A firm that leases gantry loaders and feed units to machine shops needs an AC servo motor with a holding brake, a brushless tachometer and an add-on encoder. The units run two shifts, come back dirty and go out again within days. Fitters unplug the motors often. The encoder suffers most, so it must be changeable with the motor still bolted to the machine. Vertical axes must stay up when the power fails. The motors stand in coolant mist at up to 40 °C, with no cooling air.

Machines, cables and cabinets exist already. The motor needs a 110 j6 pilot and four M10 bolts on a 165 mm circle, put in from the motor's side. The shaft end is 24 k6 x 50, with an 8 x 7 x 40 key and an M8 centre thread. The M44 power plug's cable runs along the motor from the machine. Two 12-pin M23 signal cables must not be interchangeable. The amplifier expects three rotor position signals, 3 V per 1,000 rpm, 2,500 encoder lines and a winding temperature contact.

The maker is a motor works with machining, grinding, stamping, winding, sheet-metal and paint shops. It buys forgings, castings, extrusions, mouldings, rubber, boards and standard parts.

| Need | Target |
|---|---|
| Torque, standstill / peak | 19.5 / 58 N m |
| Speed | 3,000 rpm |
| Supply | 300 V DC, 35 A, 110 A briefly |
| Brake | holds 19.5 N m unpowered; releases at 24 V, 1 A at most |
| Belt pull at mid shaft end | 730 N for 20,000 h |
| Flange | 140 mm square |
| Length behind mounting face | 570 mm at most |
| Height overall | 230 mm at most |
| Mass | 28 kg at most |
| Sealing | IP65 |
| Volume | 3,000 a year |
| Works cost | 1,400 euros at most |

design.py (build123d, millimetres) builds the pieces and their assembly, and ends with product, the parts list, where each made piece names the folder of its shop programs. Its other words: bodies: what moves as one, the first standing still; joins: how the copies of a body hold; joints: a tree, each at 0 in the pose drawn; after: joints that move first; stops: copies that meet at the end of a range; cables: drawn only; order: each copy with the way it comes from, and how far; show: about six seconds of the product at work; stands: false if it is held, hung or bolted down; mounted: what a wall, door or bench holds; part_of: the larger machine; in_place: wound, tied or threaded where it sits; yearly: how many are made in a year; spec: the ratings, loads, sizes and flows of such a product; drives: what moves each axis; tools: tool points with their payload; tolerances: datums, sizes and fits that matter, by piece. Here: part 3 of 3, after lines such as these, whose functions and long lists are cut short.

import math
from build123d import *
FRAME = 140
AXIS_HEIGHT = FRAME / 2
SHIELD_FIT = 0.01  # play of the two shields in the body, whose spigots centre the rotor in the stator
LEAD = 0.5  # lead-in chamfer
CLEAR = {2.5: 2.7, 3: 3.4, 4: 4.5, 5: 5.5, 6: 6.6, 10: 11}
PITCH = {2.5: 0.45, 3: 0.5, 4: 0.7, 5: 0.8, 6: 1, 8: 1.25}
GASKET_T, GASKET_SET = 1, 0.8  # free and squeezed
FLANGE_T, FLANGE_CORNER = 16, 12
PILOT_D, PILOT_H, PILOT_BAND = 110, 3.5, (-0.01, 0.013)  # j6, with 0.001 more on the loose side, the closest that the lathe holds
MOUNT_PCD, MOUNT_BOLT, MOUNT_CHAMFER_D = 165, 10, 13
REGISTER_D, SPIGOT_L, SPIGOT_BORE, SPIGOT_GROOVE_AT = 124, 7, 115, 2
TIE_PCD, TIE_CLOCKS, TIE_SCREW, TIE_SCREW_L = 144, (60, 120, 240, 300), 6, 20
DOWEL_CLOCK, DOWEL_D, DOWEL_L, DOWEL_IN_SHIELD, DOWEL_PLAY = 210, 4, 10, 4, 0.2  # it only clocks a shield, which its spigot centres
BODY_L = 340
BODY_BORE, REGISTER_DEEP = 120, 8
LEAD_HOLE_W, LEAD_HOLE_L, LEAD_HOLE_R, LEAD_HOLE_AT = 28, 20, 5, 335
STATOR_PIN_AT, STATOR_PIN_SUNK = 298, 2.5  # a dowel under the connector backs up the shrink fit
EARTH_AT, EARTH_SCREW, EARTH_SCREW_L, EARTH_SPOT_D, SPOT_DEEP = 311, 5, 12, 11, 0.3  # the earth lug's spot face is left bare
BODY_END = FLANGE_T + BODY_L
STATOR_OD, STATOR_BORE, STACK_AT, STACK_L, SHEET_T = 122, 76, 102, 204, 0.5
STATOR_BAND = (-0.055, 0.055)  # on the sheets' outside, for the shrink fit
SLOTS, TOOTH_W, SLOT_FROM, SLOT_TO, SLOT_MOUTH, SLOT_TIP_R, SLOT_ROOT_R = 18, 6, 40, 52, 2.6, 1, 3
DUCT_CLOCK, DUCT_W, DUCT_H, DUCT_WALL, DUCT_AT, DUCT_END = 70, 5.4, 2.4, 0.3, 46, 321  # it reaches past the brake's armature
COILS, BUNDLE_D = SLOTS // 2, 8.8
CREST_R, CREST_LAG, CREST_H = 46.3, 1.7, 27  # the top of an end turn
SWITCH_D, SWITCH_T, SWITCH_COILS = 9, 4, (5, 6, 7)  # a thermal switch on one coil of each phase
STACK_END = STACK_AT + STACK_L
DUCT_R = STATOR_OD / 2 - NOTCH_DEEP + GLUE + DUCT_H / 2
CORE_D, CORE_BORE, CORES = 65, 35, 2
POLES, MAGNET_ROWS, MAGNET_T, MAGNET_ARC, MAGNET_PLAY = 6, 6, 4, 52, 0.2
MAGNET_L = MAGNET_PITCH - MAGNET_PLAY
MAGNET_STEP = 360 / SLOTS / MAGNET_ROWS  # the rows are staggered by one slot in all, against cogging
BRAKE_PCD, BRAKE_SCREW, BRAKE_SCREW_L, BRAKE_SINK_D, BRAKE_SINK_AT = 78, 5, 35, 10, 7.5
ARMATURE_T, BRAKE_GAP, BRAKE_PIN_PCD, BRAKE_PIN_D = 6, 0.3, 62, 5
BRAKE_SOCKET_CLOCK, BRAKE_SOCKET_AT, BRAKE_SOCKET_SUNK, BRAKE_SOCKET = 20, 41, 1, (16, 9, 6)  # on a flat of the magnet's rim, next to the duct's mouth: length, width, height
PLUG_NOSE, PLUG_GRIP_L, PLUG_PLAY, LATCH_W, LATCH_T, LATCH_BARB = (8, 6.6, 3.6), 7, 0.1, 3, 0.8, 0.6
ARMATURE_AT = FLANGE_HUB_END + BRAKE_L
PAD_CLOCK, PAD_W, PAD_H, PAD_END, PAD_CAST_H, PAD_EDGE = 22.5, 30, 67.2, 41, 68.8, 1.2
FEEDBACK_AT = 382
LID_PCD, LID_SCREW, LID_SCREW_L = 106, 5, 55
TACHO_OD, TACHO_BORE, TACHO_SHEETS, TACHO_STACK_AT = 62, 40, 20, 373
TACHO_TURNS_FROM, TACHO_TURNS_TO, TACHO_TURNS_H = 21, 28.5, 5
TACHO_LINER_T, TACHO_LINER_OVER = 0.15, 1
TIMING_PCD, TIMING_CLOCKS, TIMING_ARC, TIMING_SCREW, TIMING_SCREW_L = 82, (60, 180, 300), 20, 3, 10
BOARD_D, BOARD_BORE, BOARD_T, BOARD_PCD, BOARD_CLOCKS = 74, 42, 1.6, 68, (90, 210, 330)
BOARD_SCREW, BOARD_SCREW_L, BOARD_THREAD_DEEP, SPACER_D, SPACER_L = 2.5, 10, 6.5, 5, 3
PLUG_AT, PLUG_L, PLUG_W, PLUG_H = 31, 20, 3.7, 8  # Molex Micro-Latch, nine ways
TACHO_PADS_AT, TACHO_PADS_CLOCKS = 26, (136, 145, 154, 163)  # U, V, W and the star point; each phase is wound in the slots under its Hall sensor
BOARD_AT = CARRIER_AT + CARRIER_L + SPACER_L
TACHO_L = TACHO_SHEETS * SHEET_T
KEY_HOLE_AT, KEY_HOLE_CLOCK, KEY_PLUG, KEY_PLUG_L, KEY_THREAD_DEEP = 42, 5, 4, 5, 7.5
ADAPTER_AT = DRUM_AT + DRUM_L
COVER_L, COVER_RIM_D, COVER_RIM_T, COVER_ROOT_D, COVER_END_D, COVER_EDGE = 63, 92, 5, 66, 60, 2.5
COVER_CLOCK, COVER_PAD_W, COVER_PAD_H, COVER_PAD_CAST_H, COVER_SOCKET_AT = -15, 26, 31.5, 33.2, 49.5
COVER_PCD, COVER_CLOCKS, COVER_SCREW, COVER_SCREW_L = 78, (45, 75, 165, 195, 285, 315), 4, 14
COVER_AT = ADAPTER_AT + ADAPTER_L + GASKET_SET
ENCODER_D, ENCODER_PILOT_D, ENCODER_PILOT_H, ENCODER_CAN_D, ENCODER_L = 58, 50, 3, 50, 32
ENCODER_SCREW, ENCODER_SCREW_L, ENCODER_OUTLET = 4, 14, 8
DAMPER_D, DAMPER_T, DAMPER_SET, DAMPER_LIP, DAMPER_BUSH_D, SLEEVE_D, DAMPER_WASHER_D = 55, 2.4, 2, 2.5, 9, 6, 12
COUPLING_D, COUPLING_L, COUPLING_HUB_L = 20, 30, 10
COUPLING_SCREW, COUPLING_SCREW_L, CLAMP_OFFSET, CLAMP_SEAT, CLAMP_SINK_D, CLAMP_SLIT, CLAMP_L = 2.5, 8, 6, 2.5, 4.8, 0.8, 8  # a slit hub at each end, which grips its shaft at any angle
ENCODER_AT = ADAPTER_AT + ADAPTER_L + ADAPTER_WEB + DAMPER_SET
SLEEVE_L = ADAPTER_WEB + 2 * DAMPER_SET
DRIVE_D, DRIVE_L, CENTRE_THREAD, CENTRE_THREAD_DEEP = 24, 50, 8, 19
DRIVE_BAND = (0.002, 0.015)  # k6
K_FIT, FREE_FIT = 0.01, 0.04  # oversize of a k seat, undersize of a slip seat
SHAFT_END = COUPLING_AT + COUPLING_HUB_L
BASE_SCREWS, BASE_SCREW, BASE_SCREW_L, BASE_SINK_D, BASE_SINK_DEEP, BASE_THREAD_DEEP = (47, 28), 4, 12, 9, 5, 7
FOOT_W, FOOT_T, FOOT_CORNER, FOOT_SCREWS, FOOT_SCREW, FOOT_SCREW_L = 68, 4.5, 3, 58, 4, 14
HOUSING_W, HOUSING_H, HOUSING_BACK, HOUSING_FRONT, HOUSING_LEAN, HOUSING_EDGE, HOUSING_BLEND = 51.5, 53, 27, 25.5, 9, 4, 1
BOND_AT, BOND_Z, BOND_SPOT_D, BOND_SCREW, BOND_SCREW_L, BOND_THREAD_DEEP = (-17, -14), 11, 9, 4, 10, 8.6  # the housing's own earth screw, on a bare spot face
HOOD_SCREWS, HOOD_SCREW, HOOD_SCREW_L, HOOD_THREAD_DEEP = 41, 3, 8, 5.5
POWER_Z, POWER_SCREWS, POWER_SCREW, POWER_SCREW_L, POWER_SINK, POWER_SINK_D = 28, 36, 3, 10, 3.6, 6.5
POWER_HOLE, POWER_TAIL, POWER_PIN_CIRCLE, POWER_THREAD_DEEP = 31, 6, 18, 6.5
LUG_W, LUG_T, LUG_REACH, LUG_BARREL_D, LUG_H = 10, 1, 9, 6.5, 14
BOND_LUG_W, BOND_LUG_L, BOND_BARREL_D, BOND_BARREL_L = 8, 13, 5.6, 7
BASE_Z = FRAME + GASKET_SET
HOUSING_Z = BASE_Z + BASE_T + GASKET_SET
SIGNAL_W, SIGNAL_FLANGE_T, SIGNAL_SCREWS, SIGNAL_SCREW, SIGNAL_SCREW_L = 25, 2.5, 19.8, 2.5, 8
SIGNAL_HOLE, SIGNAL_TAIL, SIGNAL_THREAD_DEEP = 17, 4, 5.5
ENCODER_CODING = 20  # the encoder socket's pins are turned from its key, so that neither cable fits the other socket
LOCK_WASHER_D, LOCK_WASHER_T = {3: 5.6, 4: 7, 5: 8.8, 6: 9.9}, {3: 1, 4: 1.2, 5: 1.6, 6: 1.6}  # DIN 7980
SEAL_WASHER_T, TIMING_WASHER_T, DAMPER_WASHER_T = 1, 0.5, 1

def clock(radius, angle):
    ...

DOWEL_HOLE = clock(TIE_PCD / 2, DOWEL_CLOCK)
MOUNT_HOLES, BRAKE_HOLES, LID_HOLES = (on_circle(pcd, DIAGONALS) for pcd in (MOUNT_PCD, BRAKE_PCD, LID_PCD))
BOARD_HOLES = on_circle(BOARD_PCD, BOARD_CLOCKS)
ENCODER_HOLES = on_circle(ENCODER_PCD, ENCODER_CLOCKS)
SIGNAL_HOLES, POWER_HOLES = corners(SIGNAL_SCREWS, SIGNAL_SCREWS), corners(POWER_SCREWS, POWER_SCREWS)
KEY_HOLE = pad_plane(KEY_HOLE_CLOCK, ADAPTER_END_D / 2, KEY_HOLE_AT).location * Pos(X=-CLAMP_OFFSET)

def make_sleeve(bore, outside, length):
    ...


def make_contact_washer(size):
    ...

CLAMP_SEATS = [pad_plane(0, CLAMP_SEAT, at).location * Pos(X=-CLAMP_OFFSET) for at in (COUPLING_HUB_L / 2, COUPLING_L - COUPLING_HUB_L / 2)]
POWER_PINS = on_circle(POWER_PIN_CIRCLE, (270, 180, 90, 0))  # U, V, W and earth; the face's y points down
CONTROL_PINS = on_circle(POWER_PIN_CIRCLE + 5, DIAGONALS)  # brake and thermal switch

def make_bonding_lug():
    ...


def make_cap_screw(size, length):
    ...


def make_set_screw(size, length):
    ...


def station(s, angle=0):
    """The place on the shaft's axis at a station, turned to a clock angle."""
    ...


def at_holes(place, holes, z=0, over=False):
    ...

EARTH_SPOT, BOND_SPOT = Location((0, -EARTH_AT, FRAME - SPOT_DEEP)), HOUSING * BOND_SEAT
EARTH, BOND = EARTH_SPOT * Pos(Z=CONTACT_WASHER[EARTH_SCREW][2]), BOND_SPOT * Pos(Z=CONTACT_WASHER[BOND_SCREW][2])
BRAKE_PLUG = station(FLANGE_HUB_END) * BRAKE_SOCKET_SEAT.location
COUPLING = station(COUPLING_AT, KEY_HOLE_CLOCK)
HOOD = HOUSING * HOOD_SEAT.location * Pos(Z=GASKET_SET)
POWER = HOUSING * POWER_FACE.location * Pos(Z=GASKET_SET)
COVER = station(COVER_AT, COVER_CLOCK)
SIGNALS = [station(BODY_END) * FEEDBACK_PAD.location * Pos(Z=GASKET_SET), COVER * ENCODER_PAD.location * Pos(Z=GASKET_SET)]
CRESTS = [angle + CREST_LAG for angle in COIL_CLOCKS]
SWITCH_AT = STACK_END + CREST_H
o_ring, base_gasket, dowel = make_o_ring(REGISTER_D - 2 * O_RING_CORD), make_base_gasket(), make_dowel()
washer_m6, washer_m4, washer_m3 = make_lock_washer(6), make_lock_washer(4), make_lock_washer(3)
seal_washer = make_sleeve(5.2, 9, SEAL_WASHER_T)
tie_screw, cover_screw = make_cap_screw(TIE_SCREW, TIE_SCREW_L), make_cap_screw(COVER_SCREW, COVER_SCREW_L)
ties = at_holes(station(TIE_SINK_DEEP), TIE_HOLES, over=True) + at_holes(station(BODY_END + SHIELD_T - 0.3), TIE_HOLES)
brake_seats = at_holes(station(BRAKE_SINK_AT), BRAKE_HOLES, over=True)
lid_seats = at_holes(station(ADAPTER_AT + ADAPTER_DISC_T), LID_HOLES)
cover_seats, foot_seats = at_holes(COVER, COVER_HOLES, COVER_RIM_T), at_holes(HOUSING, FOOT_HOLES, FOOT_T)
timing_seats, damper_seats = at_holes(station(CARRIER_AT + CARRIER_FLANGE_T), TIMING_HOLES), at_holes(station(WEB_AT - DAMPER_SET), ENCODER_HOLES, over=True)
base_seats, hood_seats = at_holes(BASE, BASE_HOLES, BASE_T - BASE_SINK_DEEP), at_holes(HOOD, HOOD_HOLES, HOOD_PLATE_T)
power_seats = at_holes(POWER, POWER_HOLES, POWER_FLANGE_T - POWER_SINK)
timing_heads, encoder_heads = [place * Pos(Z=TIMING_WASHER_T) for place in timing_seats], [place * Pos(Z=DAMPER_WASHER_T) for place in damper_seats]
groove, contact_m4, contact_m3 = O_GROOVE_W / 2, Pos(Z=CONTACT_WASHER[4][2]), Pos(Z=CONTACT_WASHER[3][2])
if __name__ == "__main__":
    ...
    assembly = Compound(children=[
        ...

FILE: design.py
        EARTH * Pos(Z=LUG_T + LOCK_WASHER_T[EARTH_SCREW]) * make_cap_screw(EARTH_SCREW, EARTH_SCREW_L),  # Earth screw-1
        BOND * make_bonding_lug(),  # Bonding lug-1
        BOND * Pos(Z=LUG_T + LOCK_WASHER_T[BOND_SCREW]) * make_cap_screw(BOND_SCREW, BOND_SCREW_L),  # Bonding screw-1
        *[station(s) * Pos(*DOWEL_HOLE) * dowel for s in (FLANGE_T - DOWEL_IN_SHIELD, BODY_END + DOWEL_IN_SHIELD - DOWEL_L)],  # Dowel
        Pos(0, -STATOR_PIN_AT, FRAME - STATOR_PIN_SUNK - DOWEL_L) * dowel,  # Stator pin-1
        *[place * washer_m6 for place in ties],  # Lock washer M6
        *[place * Pos(Z=LOCK_WASHER_T[6]) * tie_screw for place in ties],  # Shield screw
        *[place * seal_washer for place in brake_seats + lid_seats],  # Sealing washer
        *[place * Pos(Z=SEAL_WASHER_T) * make_cap_screw(BRAKE_SCREW, BRAKE_SCREW_L) for place in brake_seats],  # Brake screw
        *[place * Pos(Z=SEAL_WASHER_T) * make_cap_screw(LID_SCREW, LID_SCREW_L) for place in lid_seats],  # Adapter screw
        *[place * washer_m4 for place in cover_seats + foot_seats + encoder_heads + [BOND * Pos(Z=LUG_T)]],  # Lock washer M4
        *[place * washer_m3 for place in timing_heads],  # Lock washer M3
        *[place * make_contact_washer(4) for place in base_seats + [BOND_SPOT]],  # Contact washer M4
        *[place * make_contact_washer(3) for place in power_seats + hood_seats],  # Contact washer M3
        *[place * Pos(Z=LOCK_WASHER_T[4]) * cover_screw for place in cover_seats],  # Cover screw
        *[place * Pos(Z=LOCK_WASHER_T[4]) * make_cap_screw(FOOT_SCREW, FOOT_SCREW_L) for place in foot_seats],  # Housing screw
        *[place * contact_m4 * make_cap_screw(BASE_SCREW, BASE_SCREW_L) for place in base_seats],  # Base screw
        *[place * contact_m3 * make_cap_screw(HOOD_SCREW, HOOD_SCREW_L) for place in hood_seats],  # Lid screw
        *[place * contact_m3 * make_cap_screw(POWER_SCREW, POWER_SCREW_L) for place in power_seats],  # Power socket screw
        *[place * make_cap_screw(SIGNAL_SCREW, SIGNAL_SCREW_L) for socket in SIGNALS for place in at_holes(socket, SIGNAL_HOLES, SIGNAL_FLANGE_T)],  # Signal socket screw
        *[place * make_sleeve(3.2, 7, TIMING_WASHER_T) for place in timing_seats],  # Timing washer
        *[place * Pos(Z=LOCK_WASHER_T[3]) * make_cap_screw(TIMING_SCREW, TIMING_SCREW_L) for place in timing_heads],  # Timing screw
        *[place * make_sleeve(CLEAR[BOARD_SCREW], SPACER_D, SPACER_L) for place in at_holes(station(BOARD_AT - SPACER_L), BOARD_HOLES)],  # Board spacer
        *[place * make_cap_screw(BOARD_SCREW, BOARD_SCREW_L) for place in at_holes(station(BOARD_AT + BOARD_T), BOARD_HOLES)],  # Board screw
        *[place * Pos(Z=-SLEEVE_L) * make_sleeve(4.3, SLEEVE_D, SLEEVE_L) for place in damper_seats],  # Damper sleeve
        *[place * Pos(Z=-(DAMPER_SET + DAMPER_T) / 2) * make_sleeve(SLEEVE_D, DAMPER_WASHER_D, DAMPER_T) for place in damper_seats],  # Rubber washer
        *[place * make_sleeve(4.3, DAMPER_WASHER_D, DAMPER_WASHER_T) for place in damper_seats],  # Damper washer
        *[place * Pos(Z=LOCK_WASHER_T[4]) * make_cap_screw(ENCODER_SCREW, ENCODER_SCREW_L) for place in encoder_heads],  # Encoder screw
        *[COUPLING * seat * make_cap_screw(COUPLING_SCREW, COUPLING_SCREW_L) for seat in CLAMP_SEATS],  # Coupling screw
        station(ADAPTER_AT) * KEY_HOLE * Pos(Z=-1.2) * make_set_screw(KEY_PLUG, KEY_PLUG_L),  # Key hole plug-1
    ])

REAR, FRONT, ABOVE, BELOW = (0, -1, 0), (0, 1, 0), (0, 0, 1), (0, 0, -1)


def copies(name, count):
    return [f"{name}-{k + 1}" for k in range(count)]


def made(name, material, finish, **more):
    return {name: {"folder": name.lower().replace(" ", "_"), "material": material, "finish": finish, **more}}


def bought(what, material, finish, grams, **more):
    return {"bought": what, "material": material, "finish": finish, "grams": grams, **more}


def cap_screw(size, length, finish="blackened steel"):
    return {"bought": f"ISO4762 M{size}x{length}", "finish": finish}


def tapped(size, holes, depth):
    return [{"male": False, "d": size, "pitch": PITCH[size], "from": [x, y, 0], "to": [x, y, depth]} for x, y in holes]

def spigot_bands(root, sense):
    """A shield's spigot, on both sides of its O-ring groove."""
    return [{"at": [(REGISTER_D - SHIELD_FIT) / 2, 0, root + sense * land], "size": "js6"} for land in (SPIGOT_GROOVE_AT / 2, SPIGOT_L - 2 * LEAD)]


def way(place):
    return tuple(place.z_axis.direction)


def put(names, direction, travel):
    return {"put": [names] if isinstance(names, str) else names, "from": direction, "travel": travel}


def spot(radius, angle, s):
    x, z = clock(radius, angle)
    return x, -s, AXIS_HEIGHT + z


def heading(angle, rearward=0):
    x, z = clock(1, angle)
    return x, -rearward, z


def cable(d, finish, *points):
    return {"d": d, "finish": finish, "through": [["frame", list(point), list(direction)] for point, direction in points]}


def to_power_pin(x, s, pin):
    """From the body's lead hole up the connector housing, to a contact of the power socket."""
    end = (POWER * Pos(*pin, -POWER_TAIL)).position
    bend = min(16, end.Z - BASE_Z - 10)
    return [((x, -s, FRAME), ABOVE), ((x, -s, end.Z - bend), ABOVE), ((max(x, end.X, key=abs), bend - s, end.Z), FRONT), (end, FRONT)]


def coil_link(first, step, radius, rise):
    """A lead round the front end turns, from one coil to the one so many further on."""
    a, span, s = CRESTS[first], step * 360 / COILS, STACK_AT - CREST_H
    between = [(spot(radius, a + span * k / (step + 1), s - rise), heading(a + span * k / (step + 1) + 90)) for k in range(1, step + 1)]
    return cable(3.2, "white silicone", (spot(CREST_R, a, s), heading(a + 90, -0.4)), *between, (spot(CREST_R, a + span, s), heading(a + span + 90, 0.4)))


def brake_lead(side, s, pin):
    """From the brake's plug straight into the duct, too short there to reach the armature, and round behind the end turns, to which it is laced."""
    plug = BRAKE_PLUG * Pos(BRAKE_SOCKET[0] / 2 + PLUG_GRIP_L, -1.5 * side, BRAKE_SOCKET[2] / 2)
    angle, lane = DUCT_CLOCK - 0.9 * side, BRAKE_SOCKET_AT - 1.5 + side
    bend = (spot(DUCT_R - 3, angle - 5.5, lane), heading(angle + 55))
    along = [(spot(DUCT_R, angle, at), REAR) for at in (DUCT_AT, STACK_AT, STACK_END, DUCT_END, s - 10)]
    across = [(spot(DUCT_R - 1.5, at, s), heading(at - 90)) for at in (angle - 12, 40, 22)]
    return cable(1.5, "red silicone", (plug.position, heading(BRAKE_SOCKET_CLOCK + 90)), bend, *along, *across, ((11, -s, FRAME - 8), ABOVE), *to_power_pin(11, s, pin))


def switch_terminal(k, side, sense):
    """Where a lead meets the thermal switch on coil k, on its clockwise side (1) or its other one, and the lead's way there."""
    along = Vector(heading(CRESTS[k] + 90))
    return Vector(spot(CREST_R, CRESTS[k], SWITCH_AT + SWITCH_T / 2)) + along * (side * SWITCH_D / 2), along * sense


def switch_leads():
    """The three thermal switches in series, between two contacts of the power socket."""
    first, last, s = SWITCH_COILS[0], SWITCH_COILS[-1], SWITCH_AT + SWITCH_T / 2
    links = [cable(1.5, "white silicone", switch_terminal(k, 1, 1), switch_terminal(k + 1, -1, 1)) for k in SWITCH_COILS[:-1]]
    back = [(spot(CREST_R + 5, CRESTS[first] - 12, s), heading(CRESTS[first] - 12))] + [(spot(CREST_R + 10, at, s + 3 * (at > 240)), heading(at + 90)) for at in (CRESTS[first] - 6, 265, 300, 335)]
    return [*links, cable(1.5, "white silicone", switch_terminal(last, 1, 1), ((-11, -s, FRAME - 10), ABOVE), *to_power_pin(-11, s, CONTROL_PINS[3])),
            cable(1.5, "white silicone", switch_terminal(first, -1, -1), *back, ((-11, -s - 3, FRAME - 7), ABOVE), *to_power_pin(-11, s + 3, CONTROL_PINS[2]))]


def encoder_lead():
    """One loose turn behind the encoder, so that the cover comes off far enough to pull the plug."""
    plug, bend = ENCODER_AT + ENCODER_L + PLUG_H - COVER_AT, 11
    x, z = bend - ENCODER_OUTLET, plug + bend
    path = [((-ENCODER_OUTLET, 0, plug), (0, 0, 1)), ((x, 0, z), (1, 0, 0)), ((x + bend, -bend, z), (0, -1, 0)), ((x, -2 * bend, z), (-1, 0, 0)), ((-19, -3, z - 2), (0, 1, 0)),
            ((0, COVER_PAD_H + GASKET_SET - SIGNAL_TAIL, COVER_SOCKET_AT), (0, 1, 0))]
    return cable(3.5, "grey silicone", *[((COVER * Pos(*point)).position, (COVER * Pos(*direction)).position - COVER.position) for point, direction in path])


PAINT = "satin black paint"
# The brake is sold in two halves, one for the shield and one for the shaft
BRAKE_MAGNET = "permanent-magnet holding brake 22 N m, at least 19.5 N m at 120 C, 24 V 0.9 A: magnet body with its socket"
BRAKE_ARMATURE = "permanent-magnet holding brake 22 N m: armature on its hub, bore 30, DIN 6885 keyway"
ENCODER = "incremental encoder 58 synchro flange, 2500 lines, 5 V RS-422"
JAW_COUPLING = "plug-in jaw coupling without backlash 20 x 30, clamp hubs with bores 8 and 6, elastic spider, 3 N m"
POWER_SOCKET = "power socket M44 flange receptacle, 4 x 46 A 630 V + 4 x 10 A"
SIGNAL_SOCKET = "signal socket M23 flange receptacle, 12 pins, 8 A, coding 0 degrees"
ENCODER_SOCKET = f"signal socket M23 flange receptacle, 12 pins, 8 A, coding {ENCODER_CODING} degrees"
SEPARATOR = "aramid phase insulation paper 0.25, class F"
TACHO_LAMINATIONS, TACHO_LINERS = copies("Tacho lamination", TACHO_SHEETS), copies("Tacho liner", SLOTS)
SEPARATORS, SWITCHES = [copies(f"{end} phase separator", COILS) for end in ("Front", "Rear")], copies("Thermal switch", len(SWITCH_COILS))
LINERS, WINDING, MAGNETS = copies("Slot liner", SLOTS), copies("Stator coil", COILS), copies("Rotor magnet", POLES * MAGNET_ROWS)
SHIELD_WASHERS, SHIELD_SCREWS, SEALING_WASHERS = copies("Lock washer M6", 8), copies("Shield screw", 8), copies("Sealing washer", 8)
M4_WASHERS, M4_CONTACTS, M3_CONTACTS, SIGNAL_SCREWS_ALL = copies("Lock washer M4", 14), copies("Contact washer M4", 5), copies("Contact washer M3", 6), copies("Signal socket screw", 8)
LAMINATIONS, PHASE_AT = copies("Stator lamination", 2), STACK_END + 23
LINK_LANES = ((41.5, 2.5), (CREST_R, 7.5), (51, 2.5))  # radius and rise of each phase's links
THREAD_LOCKED = {"Brake magnet-1": copies("Brake screw", 4), "Tacho carrier-1": copies("Board screw", 3), "Encoder adapter-1": ["Key hole plug-1"],
                 "Rear shield-1": copies("Adapter screw", 4) + SIGNAL_SCREWS_ALL[:4], "Encoder cover-1": SIGNAL_SCREWS_ALL[4:]}


def signal_socket_steps(k, name):
    out = way(SIGNALS[k - 1])
    return [put(f"Signal socket gasket-{k}", out, 10), put([f"{name} {part}-1" for part in ("flange", "shell", "insert")], out, 15), put(SIGNAL_SCREWS_ALL[4 * k - 4:4 * k], out, 30)]


product = {
    "name": "AC servo motor with brake, tachometer and encoder",
    "yearly": 3000,
    "pieces": {
        **made("Body", "aluminium 6063-T6", PAINT),
        **made("Flange shield", "aluminium A356", PAINT),
        **made("Rear shield", "aluminium A356", PAINT),
        **made("Drum", "aluminium A380", PAINT),
        **made("Encoder adapter", "aluminium A380", PAINT),
        **made("Encoder cover", "aluminium A380", PAINT),
        **made("Connector base", "aluminium A356", PAINT),
        **made("Connector housing", "aluminium A380", PAINT),
        **made("Connector lid", "aluminium A380", PAINT),
        **made("Nameplate", "aluminium 5052-H32", "aluminium"),
        **made("Stator lamination", "electrical steel M400-50A", "steel"),
        **made("Tacho lamination", "electrical steel M400-50A", "steel"),
        **made("Shaft", "steel C45", "bright steel"),
        **made("Rotor core", "steel C45", "steel"),
        **made("Balance ring", "brass C360", "brass"),
        **made("Tacho carrier", "aluminium 6061-T6", "aluminium"),
        **made("Tacho hub", "free-cutting steel 11SMnPb30", "steel"),
        **made("Hall board", "FR4", "green"),
        **made("Damping ring", "rubber NBR", "black rubber"),
        **made("Lead grommet", "rubber EPDM", "black rubber"),
        **made("Cover gasket", "rubber NBR", "black rubber"),
        **made("Base gasket", "rubber NBR", "black rubber"),
        **made("Lid gasket", "rubber NBR", "black rubber"),
        "Stator stack": bought(f"stator lamination stack {STATOR_OD} x {STATOR_BORE}, {SLOTS} slots, {STACK_L / SHEET_T - 2:.0f} sheets, welded", "electrical steel M400-50A", "steel", 7600),
        "Bandage": bought("resin-impregnated glass banding tape", "glass fibre", "#d9cf9a plastic", 61),
        "Slot liner": bought("aramid slot insulation paper 0.25, class F", "aramid paper", "cream plastic", 2.1),
        "Front phase separator": bought(SEPARATOR, "aramid paper", "cream plastic", 0.2, flexible=True),
        "Rear phase separator": bought(SEPARATOR, "aramid paper", "cream plastic", 0.2, flexible=True),
        "Tacho liner": bought("aramid slot insulation paper 0.15, class F", "aramid paper", "cream plastic", 0.03),
        "Stator coil": bought("enamelled copper winding wire 4 x 1.25, class F, coil of 9 turns, 300 V 35 A", "copper", "copper", 262),
        "Tacho winding": bought("enamelled copper winding wire 0.5, 32 turns a slot, three-phase star, 3 V at 1000 rpm", "copper", "copper", 48),
        "Thermal switch": bought("bimetal winding thermostat 140 C, normally closed, 250 V 2.5 A", "steel in polyester", "white plastic", 1.5),
        "Lead duct": bought("flat insulating tube 5.4 x 2.4, epoxy glass, class F", "glass fibre", "#d9cf9a plastic", 2),
        "Rotor magnet": bought(f"samarium-cobalt arc magnet {MAGNET_L:g} x {MAGNET_T}, {MAGNET_ARC} degrees, grade Sm2Co17 32H, Br 1.12 T", "samarium cobalt", "nickel", 35),
        "Tacho magnet": bought("six-pole samarium-cobalt ring magnet 39 x 31 x 12, grade SmCo5 20, Br 0.92 T", "samarium cobalt", "nickel", 44),
        "Sensor magnet": bought("six-pole ferrite ring magnet 39 x 27 x 7", "ferrite", "dark grey", 21),
        "Drive key": bought("parallel key DIN6885 A 8 x 7 x 40, steel C45", "steel C45", "bright steel", 16.8),
        "Brake key": bought("parallel key DIN6885 A 8 x 7 x 32, steel C45", "steel C45", "bright steel", 13.3),
        "Tacho key": bought("parallel key DIN6885 A 5 x 5 x 20, steel C45", "steel C45", "bright steel", 3.7),
        "Front bearing inner ring": bought("deep-groove ball bearing 6206-2RS, 30 x 62 x 16", "bearing steel 100Cr6", "bright steel", 60),
        "Front bearing outer ring": bought("deep-groove ball bearing 6206-2RS, 30 x 62 x 16", "bearing steel 100Cr6", "bright steel", 140),
        "Rear bearing inner ring": bought("deep-groove ball bearing 6205-2RS, 25 x 52 x 15", "bearing steel 100Cr6", "bright steel", 36),
        "Rear bearing outer ring": bought("deep-groove ball bearing 6205-2RS, 25 x 52 x 15", "bearing steel 100Cr6", "bright steel", 92),
        "Bore circlip": bought("bore circlip DIN 472 62 x 2, groove 65 x 2.15", "spring steel", "blackened spring steel", 12, flexible=True),
        "Front circlip": bought("shaft circlip DIN 471 30 x 1.5, groove 28.6 x 1.6", "spring steel", "blackened spring steel", 3.2, flexible=True),
        "Rear circlip": bought("shaft circlip DIN 471 25 x 1.2, groove 23.9 x 1.3", "spring steel", "blackened spring steel", 1.8, flexible=True),
        "Shaft shim": bought("shim ring 30 x 42 x 0.5, steel, DIN 988", "steel", "bright steel", 2.7),
        "Bore shim": bought("shim ring 50 x 62 x 0.5, steel, DIN 988", "steel", "bright steel", 4.1),
        "Wave washer": bought("wave spring washer for bearing 6205, 51.6 x 43.5 x 0.6, free height 3.5, 100 N", "spring steel", "bright steel", 2.9, flexible=True),
        "Shaft seal": bought("rotary shaft seal 30 x 47 x 7, type A, fkm", "rubber FKM", "black rubber", 15.8),
        "Brake magnet": bought(BRAKE_MAGNET, "steel, potted copper", "zinc steel", 710, threads=tapped(BRAKE_SCREW, [(x, -y) for x, y in BRAKE_HOLES], 10)),
        "Brake socket": bought(BRAKE_MAGNET, "PA6-GF30 V0", "black plastic", 1),
        "Brake plug": bought("latching plug, 2 ways, 5 A, keyed, 125 C", "PA6", "black plastic", 0.7),
        "Brake armature": bought(BRAKE_ARMATURE, "steel", "nitrided grey steel", 205),
        "Brake hub": bought(BRAKE_ARMATURE, "steel", "blackened steel", 425),
        "Tacho nut": {"bought": "ISO10511 M16x1.5"},
        "Board plug": bought("wire-to-board connector Molex Micro-Latch, 9 ways, 2 A, keyed, 105 C", "PA6", "white plastic", 1),
        **{f"{end} coupling hub": bought(JAW_COUPLING, "aluminium", "aluminium", 8,
                                         threads=[{"male": False, "d": COUPLING_SCREW, "pitch": PITCH[COUPLING_SCREW], "from": [-CLAMP_OFFSET, -CLAMP_SLIT / 2, seat.position.Z], "to": [-CLAMP_OFFSET, -COUPLING_D / 2, seat.position.Z]}])
           for end, seat in zip(("Front", "Rear"), CLAMP_SEATS)},
        "Coupling spider": bought(JAW_COUPLING, "polyurethane", "black rubber", 2),
        "Encoder": bought(ENCODER, "aluminium", "aluminium", 190, threads=tapped(ENCODER_SCREW, ENCODER_HOLES, 8)),
        "Encoder shaft": bought(ENCODER, "stainless steel", "bright steel", 4.7),
        "Encoder plug": bought(ENCODER, "PA6", "white plastic", 1),
        "Shield O-ring": {"bought": "ORING 120x2"},
        "Adapter O-ring": {"bought": "ORING 115x2"},
        "Power socket gasket": bought("flat gasket for M44 flange receptacle", "rubber NBR", "black rubber", 1.4),
        "Power socket flange": bought(POWER_SOCKET, "zinc", PAINT, 65),
        "Power socket shell": bought(POWER_SOCKET, "brass", "nickel", 48),
        "Power socket insert": bought(POWER_SOCKET, "PBT-GF30 V0 with plated contacts", "dark grey plastic", 35),
        "Signal socket gasket": bought("flat gasket for M23 flange receptacle", "rubber NBR", "black rubber", 0.5),
        "Signal socket flange": bought(SIGNAL_SOCKET, "zinc", PAINT, 8),
        "Signal socket shell": bought(SIGNAL_SOCKET, "brass", "nickel", 13),
        "Signal socket insert": bought(SIGNAL_SOCKET, "PBT-GF30 V0 with plated contacts", "#6b6430 plastic", 8),
        "Encoder socket flange": bought(ENCODER_SOCKET, "zinc", PAINT, 8),
        "Encoder socket shell": bought(ENCODER_SOCKET, "brass", "nickel", 13),
        "Encoder socket insert": bought(ENCODER_SOCKET, "PBT-GF30 V0 with plated contacts", "#6b6430 plastic", 8),
        "Earth lug": bought("angled ring terminal M5, 6 mm2", "copper", "tin", 4),
        "Earth lock washer": bought("spring lock washer M5, DIN 7980, square section, 5.1 x 8.8 x 1.6", "zinc steel", "zinc steel", 0.4),
        "Earth screw": cap_screw(EARTH_SCREW, EARTH_SCREW_L, "zinc steel"),
        "Bonding lug": bought("ring terminal M4, 6 mm2", "copper", "tin", 1.5),
        "Bonding screw": cap_screw(BOND_SCREW, BOND_SCREW_L, "zinc steel"),
        "Contact washer M5": bought("serrated lock washer M5, DIN 6798 A, 5.3 x 10 x 0.6", "spring steel", "zinc steel", 0.25),
        "Contact washer M4": bought("serrated lock washer M4, DIN 6798 A, 4.3 x 8 x 0.5", "spring steel", "zinc steel", 0.14),
        "Contact washer M3": bought("serrated lock washer M3, DIN 6798 A, 3.2 x 6 x 0.4", "spring steel", "blackened steel", 0.06),
        "Dowel": {"bought": f"ISO2338 {DOWEL_D}x{DOWEL_L}"},
        "Stator pin": {"bought": f"ISO2338 {DOWEL_D}x{DOWEL_L}"},
        "Lock washer M6": bought("spring lock washer M6, DIN 7980, square section, 6.1 x 9.9 x 1.6", "spring steel", "blackened steel", 0.5),
        "Lock washer M4": bought("spring lock washer M4, DIN 7980, square section, 4.1 x 7 x 1.2", "spring steel", "blackened steel", 0.2),
        "Lock washer M3": bought("spring lock washer M3, DIN 7980, square section, 3.1 x 5.6 x 1", "spring steel", "blackened steel", 0.1),
        "Sealing washer": bought("flat sealing washer DIN 7603 5 x 9 x 1, aluminium", "aluminium", PAINT, 0.1),
        "Shield screw": cap_screw(TIE_SCREW, TIE_SCREW_L),
        "Brake screw": cap_screw(BRAKE_SCREW, BRAKE_SCREW_L),
        "Adapter screw": cap_screw(LID_SCREW, LID_SCREW_L),
        "Cover screw": cap_screw(COVER_SCREW, COVER_SCREW_L),
        "Housing screw": cap_screw(FOOT_SCREW, FOOT_SCREW_L),
        "Base screw": cap_screw(BASE_SCREW, BASE_SCREW_L),
        "Lid screw": cap_screw(HOOD_SCREW, HOOD_SCREW_L),
        "Power socket screw": cap_screw(POWER_SCREW, POWER_SCREW_L),
        "Signal socket screw": cap_screw(SIGNAL_SCREW, SIGNAL_SCREW_L),
        "Timing washer": {"bought": f"ISO7089 M{TIMING_SCREW}"},
        "Timing screw": cap_screw(TIMING_SCREW, TIMING_SCREW_L),
        "Board spacer": bought("round spacer M2.5 x 3, bore 2.7, outside 5, brass", "brass", "nickel", 0.35),
        "Board screw": cap_screw(BOARD_SCREW, BOARD_SCREW_L),
        "Damper sleeve": bought("steel spacer sleeve 4.3 x 6 x 7", "steel", "zinc steel", 0.8),
        "Rubber washer": bought("rubber washer 6 x 12 x 2.4", "rubber NBR", "black rubber", 0.25),
        "Damper washer": bought("large or penny washer ISO7093 M4, 12 x 1, zinc steel", "zinc steel", "zinc steel", 0.8),
        "Encoder screw": cap_screw(ENCODER_SCREW, ENCODER_SCREW_L),
        "Coupling screw": cap_screw(COUPLING_SCREW, COUPLING_SCREW_L),
        "Key hole plug": {"bought": f"ISO4026 M{KEY_PLUG}x{KEY_PLUG_L}", "finish": "blackened steel"},
    },
    "bodies": {
        "frame": ["Body-1"],
        "rotor": ["Shaft-1", *copies("Rotor core", CORES), *copies("Balance ring", 2), *MAGNETS, "Bandage-1", "Drive key-1", "Brake key-1", "Tacho key-1", "Front bearing inner ring-1", "Rear bearing inner ring-1",
                  "Front circlip-1", "Rear circlip-1", "Brake hub-1", "Tacho hub-1", "Tacho magnet-1", "Sensor magnet-1", "Tacho nut-1", "Front coupling hub-1", "Coupling spider-1", "Rear coupling hub-1", *copies("Coupling screw", 2), "Encoder shaft-1"],
        "armature": ["Brake armature-1"],
    },
    "joins": [
        *[[name, "Body-1", "press"] for name in ("Stator stack-1", *LAMINATIONS)],
        ["Stator pin-1", "Stator stack-1", "press"],  # reamed through both after shrinking, but drawn as two finished holes
        *[[sheet, "Stator stack-1", "weld"] for sheet in LAMINATIONS],
        ["Lead grommet-1", "Body-1", "glue"],
        *[[f"Balance ring-{k}", f"Rotor core-{k}", "glue"] for k in (1, 2)],  # the magnets' resin, which holds the brass rings when they are hot
        *[[screw, nut, "glue"] for nut, screws in THREAD_LOCKED.items() for screw in screws],  # medium-strength thread locker, which also seals
        *[[name, "Stator stack-1", "glue"] for name in (*LINERS, "Lead duct-1")],  # the impregnating resin
        *[[WINDING[k], LINERS[2 * k], "glue"] for k in range(COILS)],
        *[[paper, coil, "glue"] for end in SEPARATORS for paper, coil in zip(end, WINDING)],
        *[[name, WINDING[k], "glue"] for name, k in zip(SWITCHES, SWITCH_COILS)],
        *[[name, "Shaft-1", "press"] for name in (*copies("Rotor core", CORES), *copies("Balance ring", 2), "Front bearing inner ring-1", "Rear bearing inner ring-1", "Drive key-1", "Brake key-1", "Tacho key-1", "Brake hub-1")],
        ["Brake socket-1", "Brake magnet-1", "glue"],  # potted with the coil, as the brake comes
        ["Brake plug-1", "Brake socket-1", "snap"],
        ["Front coupling hub-1", "Shaft-1", "clamp"],
        ["Rear coupling hub-1", "Encoder shaft-1", "clamp"],
        *[["Coupling spider-1", f"{end} coupling hub-1", "press"] for end in ("Front", "Rear")],  # its legs are a little thick for the gaps, against backlash, but drawn at their named size
        *[[name, f"Rotor core-{1 + k * CORES // len(MAGNETS)}", "glue"] for k, name in enumerate(MAGNETS)],
        ["Bandage-1", MAGNETS[0], "glue"],
        *[[sheet, "Tacho carrier-1", "glue"] for sheet in TACHO_LAMINATIONS],
        *[[a, b, "glue"] for a, b in zip(TACHO_LAMINATIONS, TACHO_LAMINATIONS[1:])],  # bonded into a pack on a mandrel, noses in line
        *[[liner, TACHO_LAMINATIONS[0], "glue"] for liner in TACHO_LINERS],
        ["Tacho winding-1", TACHO_LINERS[0], "glue"],
        ["Tacho magnet-1", "Tacho hub-1", "glue"],  # both rings in a jig that clocks their poles from the keyway; the timing slots take up the rest
        ["Sensor magnet-1", "Tacho hub-1", "glue"],
        ["Board plug-1", "Hall board-1", "solder"],
        *[[f"{name} socket insert-1", f"{name} socket {part}-1", "press"] for name in ("Signal", "Encoder") for part in ("flange", "shell")],  # as the socket comes
        ["Shaft seal-1", "Flange shield-1", "press"],  # its rubber skin is 0.3 over the bore, but drawn at its named size
        ["Nameplate-1", "Body-1", "glue"],
        *[[name, "Body-1", "press"] for name in (*copies("Dowel", 2), "Stator pin-1")],
    ],
    "joints": [
        {"name": "shaft", "type": "hinge", "on": "frame", "moves": "rotor", "at": [0, 0, AXIS_HEIGHT], "axis": FRONT, "after": {"brake": BRAKE_GAP}},
        {"name": "brake", "type": "slide", "on": "rotor", "moves": "armature", "at": [0, -ARMATURE_AT, AXIS_HEIGHT], "axis": REAR, "range": [0, BRAKE_GAP]},
    ],
    "stops": [{"joint": "brake", "at": 0, "between": ["Brake armature-1", "Brake magnet-1"]}, {"joint": "brake", "at": BRAKE_GAP, "between": ["Brake armature-1", "Brake hub-1"]}],
    "drives": [
        {"joint": "shaft", "by": ["Stator coil-1", "Rotor magnet-1"], "rated": 19.5, "peak": 58, "speed": 18000, "brake": True},
        {"joint": "brake", "by": ["Brake magnet-1", "Brake armature-1"], "rated": 1500, "peak": 1500, "speed": 6, "with": "shaft"},  # no motor: the magnet pulls the armature on, and a flat spring lifts it while the coil cancels the field
    ],
    "tools": [{"on": "Shaft-1", "at": [0, DRIVE_L / 2, AXIS_HEIGHT], "payload_kg": 74}],
    # Supplies, all from the amplifier's cabinet, which holds their fuses and the brake's varistor, and whose stop circuit takes the torque off and drops the brake:
    #   300 V bus, 35 A at standstill and 110 A for a moment: U, V, W and earth on 6 mm2 leads from the power socket to the coils and the earth lug
    #   earth: a second 6 mm2 lead from the earth contact bonds the connector housing; serrated washers under their screws bond the lid and the socket to the housing, and the base to the body
    #   24 V, 0.9 A: the brake, on two 0.5 mm2 leads from the power socket to its plug; on two more, the thermal switches of U, V and W in series open the amplifier's input
    #   15 V, 50 mA: the Hall board, on nine cores from the feedback socket, which take back three rotor position signals and the tachometer's phases and star point
    #   5 V, 100 mA: the encoder, on eight cores and a screen from the encoder socket, which take back A, B and index with their complements
    "cables": [
        cable(4.4, "black silicone", (spot(CREST_R + 4, CRESTS[-1], STACK_END + 22), ABOVE), *to_power_pin(-6.5, PHASE_AT, POWER_PINS[0])),
        cable(4.4, "black silicone", (spot(CREST_R + 1.5, CRESTS[0] + 3, SWITCH_AT - 0.5), heading(-40, 0.7)), ((6.5, -SWITCH_AT - 2, FRAME - 7), ABOVE), *to_power_pin(6.5, SWITCH_AT + 1, POWER_PINS[2])),
        cable(4.4, "black silicone", (spot(CREST_R, CRESTS[1], SWITCH_AT), heading(CRESTS[1] - 90, 0.4)), (spot(42, 35, SWITCH_AT + 4), heading(-50)), ((0, -SWITCH_AT - 3, FRAME - 10), ABOVE), *to_power_pin(0, SWITCH_AT + 2, POWER_PINS[1])),
        cable(4.4, "yellow-green silicone", ((EARTH * Pos(0, -LUG_REACH, LUG_H)).position, ABOVE), *to_power_pin(0, EARTH_AT + LUG_REACH, POWER_PINS[3])[1:]),
        cable(4.4, "yellow-green silicone", ((BOND * Pos(0, BOND_LUG_L, BOND_BARREL_D / 2)).position, FRONT), to_power_pin(0, EARTH_AT, POWER_PINS[3])[-1]),
        *[coil_link(k, 3, *LINK_LANES[k % 3]) for k in range(-1, COILS - 4)],  # U runs through coils 9, 3 and 6, V through 2, 5 and 8, W through 1, 4 and 7: clockwise at the drive end (IEC 60034-8)
        *[coil_link(k, 1, CREST_R, 2.5) for k in (5, 6)],  # the star point joins coils 6, 7 and 8
        brake_lead(1, LEAD_HOLE_AT + 2, CONTROL_PINS[0]),
        brake_lead(-1, LEAD_HOLE_AT + 4, CONTROL_PINS[1]),
        *switch_leads(),
        cable(3.2, "grey silicone", ((SIGNALS[0] * Pos(Z=-SIGNAL_TAIL)).position, heading(PAD_CLOCK + 180)), (spot(53, PAD_CLOCK, FEEDBACK_AT + 11), REAR), (spot(53, PAD_CLOCK, BOARD_AT + 10), REAR),
              (spot(42, PAD_CLOCK, BOARD_AT + 21), heading(PAD_CLOCK + 180)), (spot(PLUG_AT, PAD_CLOCK, BOARD_AT + BOARD_T + PLUG_H), FRONT)),
        *[cable(0.8, "white silicone", (spot(TACHO_PADS_AT, angle, TACHO_STACK_AT + TACHO_L + TACHO_LINER_OVER + TACHO_TURNS_H), REAR), (spot(TACHO_PADS_AT, angle, BOARD_AT), REAR)) for angle in TACHO_PADS_CLOCKS],
        encoder_lead(),
    ],
    "order": [
        {"group": "stator", "steps": [
            {"put": LAMINATIONS[:1]},
            put("Stator stack-1", REAR, 10),
            put(LAMINATIONS[1], REAR, 10),
            put(LINERS, REAR, STACK_L + 10),
            *[{"put": [name], "in_place": "wound"} for name in WINDING],
            *[{"put": end, "in_place": "wound"} for end in SEPARATORS],
            put(SWITCHES, REAR, 10),
            put("Lead duct-1", heading(DUCT_CLOCK), 10)]},  # impregnated with the winding, its ends plugged; the brake's leads are drawn through afterwards, and slide in it
        {"group": "rotor", "steps": [
            {"put": ["Shaft-1"]},
            *[put(name, REAR, SHAFT_END - STACK_AT + 20) for name in ("Balance ring-1", "Rotor core-1", "Rotor core-2", "Balance ring-2")],  # heated to 200 C
            *[put(name, heading(90 + k % POLES * 360 / POLES + k // POLES * MAGNET_STEP - MAGNET_ARC / 2), 15) for k, name in enumerate(MAGNETS)],
            {"put": ["Bandage-1"], "in_place": "wound"},
            put(["Rear bearing inner ring-1", "Rear bearing outer ring-1"], REAR, 140),
            put("Rear circlip-1", REAR, 125),
            put(["Brake key-1", "Tacho key-1"], ABOVE, 15),
            put(["Brake armature-1", "Brake hub-1"], FRONT, 130),
            put("Shaft shim-1", FRONT, 90)]},  # picked from two depths: hub's end to armature, and bearing to the magnet's poles
        {"group": "flange", "steps": [
            {"put": ["Flange shield-1"]},
            put(["Front bearing inner ring-1", "Front bearing outer ring-1"], REAR, 30),
            put("Bore shim-1", REAR, 15),
            put("Bore circlip-1", REAR, 15),
            put(["Brake magnet-1", "Brake socket-1"], REAR, 15),
            put(SEALING_WASHERS[:4], FRONT, 20),
            put(copies("Brake screw", 4), FRONT, 50),
            put("Shield O-ring-1", REAR, 50)]},
        {"group": "drive end", "steps": [
            {"put": ["@rotor"]},
            put("@flange", FRONT, 110),  # pressed on by the bearing's inner ring; the brake's gap then lies open to a feeler gauge
            put("Shaft shim-2", FRONT, 70),
            put("Front circlip-1", FRONT, 70),
            put("Shaft seal-1", FRONT, 70),  # its lip faces the machine
            put("Brake plug-1", heading(BRAKE_SOCKET_CLOCK + 90), 20)]},  # in fact with the flange 60 short of the body; as it closes, the leads' slack is drawn back through the duct, and they are laced from the rear
        {"group": "rear shield", "steps": [
            {"put": ["Rear shield-1"]},
            put("Wave washer-1", FRONT, 25),
            put("Shield O-ring-2", FRONT, 20),
            put("Shield O-ring-3", REAR, 15)]},
        {"group": "tacho stator", "steps": [
            {"put": TACHO_LAMINATIONS[:1]},
            *[put(sheet, REAR, 10) for sheet in TACHO_LAMINATIONS[1:]],
            put(TACHO_LINERS, REAR, 20),
            {"put": ["Tacho winding-1"], "in_place": "wound"}]},
        {"group": "tachometer", "steps": [
            {"put": ["Tacho carrier-1"]},
            put("@tacho stator", REAR, 30),
            put(copies("Board spacer", 3), REAR, 10),
            put("Hall board-1", REAR, 10),
            put("Board plug-1", REAR, 10),
            put(copies("Board screw", 3), REAR, 15)]},
        {"group": "tacho rotor", "steps": [{"put": ["Tacho hub-1"]}, put("Tacho magnet-1", REAR, 40), put("Sensor magnet-1", REAR, 15)]},
        {"group": "rear hub", "steps": [{"put": ["Rear coupling hub-1"]}, put("Coupling screw-2", heading(KEY_HOLE_CLOCK), 15)]},
        {"group": "encoder", "steps": [
            {"put": ["Encoder adapter-1"]},
            put("Damping ring-1", REAR, 10),
            put(["Encoder-1", "Encoder shaft-1", "Encoder plug-1"], REAR, 20),
            *[put(copies(name, 3), FRONT, 65) for name in ("Damper sleeve", "Rubber washer", "Damper washer")],
            put(M4_WASHERS[10:13], FRONT, 65),
            put(copies("Encoder screw", 3), FRONT, 65),
            put("@rear hub", FRONT, 65)]},  # clamped through the key hole, on the bench
        {"group": "coupling", "steps": [{"put": ["Front coupling hub-1"]}, put("Coupling screw-1", heading(KEY_HOLE_CLOCK), 15), put("Coupling spider-1", REAR, 15)]},  # the screw is started here and tightened on the shaft
        {"group": "connector housing", "steps": [{"put": ["Connector housing-1"]}, *[put(name, BELOW, 25) for name in (M4_CONTACTS[4], "Bonding lug-1", M4_WASHERS[13], "Bonding screw-1")]]},
        {"put": ["Body-1"]},
        put("@stator", REAR, BODY_END - DUCT_AT + 10),  # the body is heated to 160 C, and shrinks onto it
        put(["Stator pin-1", "Lead grommet-1"], ABOVE, 20),
        put("Dowel-1", FRONT, 15),
        put("Dowel-2", REAR, 15),
        put("@drive end", FRONT, SHAFT_END),  # between centres, against the magnets' side pull
        put(SHIELD_WASHERS[:4], FRONT, 20),
        put(SHIELD_SCREWS[:4], FRONT, 50),
        put("Drive key-1", ABOVE, 15),
        put("@rear shield", REAR, 140),
        put(SHIELD_WASHERS[4:], REAR, 50),
        put(SHIELD_SCREWS[4:], REAR, 70),
        *[put(name, ABOVE, 20) for name in ("Contact washer M5-1", "Earth lug-1", "Earth lock washer-1", "Earth screw-1", "Base gasket-1", "Connector base-1", M4_CONTACTS[:4], copies("Base screw", 4), "Base gasket-2", "@connector housing")],
        put(M4_WASHERS[6:10], ABOVE, 55),
        put(copies("Housing screw", 4), ABOVE, 70),
        put("Power socket gasket-1", FRONT, 10),
        put([f"Power socket {part}-1" for part in ("flange", "shell", "insert")], FRONT, 20),
        put(M3_CONTACTS[:4], FRONT, 35),
        put(copies("Power socket screw", 4), FRONT, 35),
        *[put(name, way(HOOD), 30) for name in ("Lid gasket-1", "Connector lid-1", M3_CONTACTS[4:], copies("Lid screw", 2))],
        *[put(name, REAR, 120) for name in ("@tachometer", copies("Timing washer", 3), copies("Lock washer M3", 3), copies("Timing screw", 3), "@tacho rotor", "Tacho nut-1")],
        *signal_socket_steps(1, "Signal socket"),
        *[put(name, REAR, 80) for name in ("Drum-1", "Adapter O-ring-1", "@coupling")],  # against the shaft's shoulder, at any angle
        *[put(name, REAR, 80) for name in ("@encoder", SEALING_WASHERS[4:], copies("Adapter screw", 4))],
        put("Key hole plug-1", heading(KEY_HOLE_CLOCK), 15),
        *[put(name, REAR, 70) for name in ("Cover gasket-1", "Encoder cover-1", M4_WASHERS[:6], copies("Cover screw", 6))],
        *signal_socket_steps(2, "Encoder socket"),
        put("Nameplate-1", (-1, 0, 0), 10),
    ],
    "show": [
        {"move": {"brake": BRAKE_GAP}, "seconds": 0.4},
        {"move": {"shaft": 1080}, "seconds": 3},
        {"move": {"shaft": 0}, "seconds": 2.5},
        {"move": {"brake": 0}, "seconds": 0.4},
    ],
    "tolerances": {
        "Body": {"general": "ISO 2768-mK", "features": [{"at": [REGISTER_D / 2, 0, z], "size": "H7"} for z in (REGISTER_DEEP / 2, BODY_L - REGISTER_DEEP / 2)]},
        "Flange shield": {"general": "ISO 2768-mK", "features": [*spigot_bands(FLANGE_T, 1), {"at": [PILOT_D / 2, 0, -PILOT_H / 2], "size": PILOT_BAND}]},
        "Rear shield": {"general": "ISO 2768-mK", "features": spigot_bands(0, -1)},
        "Shaft": {"general": "ISO 2768-mK", "features": [{"at": [(DRIVE_D + K_FIT) / 2, 0, -DRIVE_L / 2], "size": [round(limit - K_FIT, 3) for limit in DRIVE_BAND]}]},
        "Stator lamination": {"features": [{"at": [0, STATOR_OD / 2, SHEET_T / 2], "size": STATOR_BAND}]},
    },
    "stands": False,
    "mounted": ["Flange shield-1"],
    "part_of": "machine tool feed axis",
    "spec": {
        "size": [FRAME, DRIVE_L + COVER_AT + COVER_L, HOUSING_Z + HOUSING_H],
        "grams": 27500,
        "volts": 300,
        "ip": 65,
        "mates": [["Flange shield-1", f"PCD {MOUNT_PCD}"]],
        "loads": [{"on": "Shaft-1", "newtons": 730, "way": [0, 0, -1], "at": [0, DRIVE_L / 2, AXIS_HEIGHT]}, {"joint": "shaft", "newton_metres": 58}],
    },
}
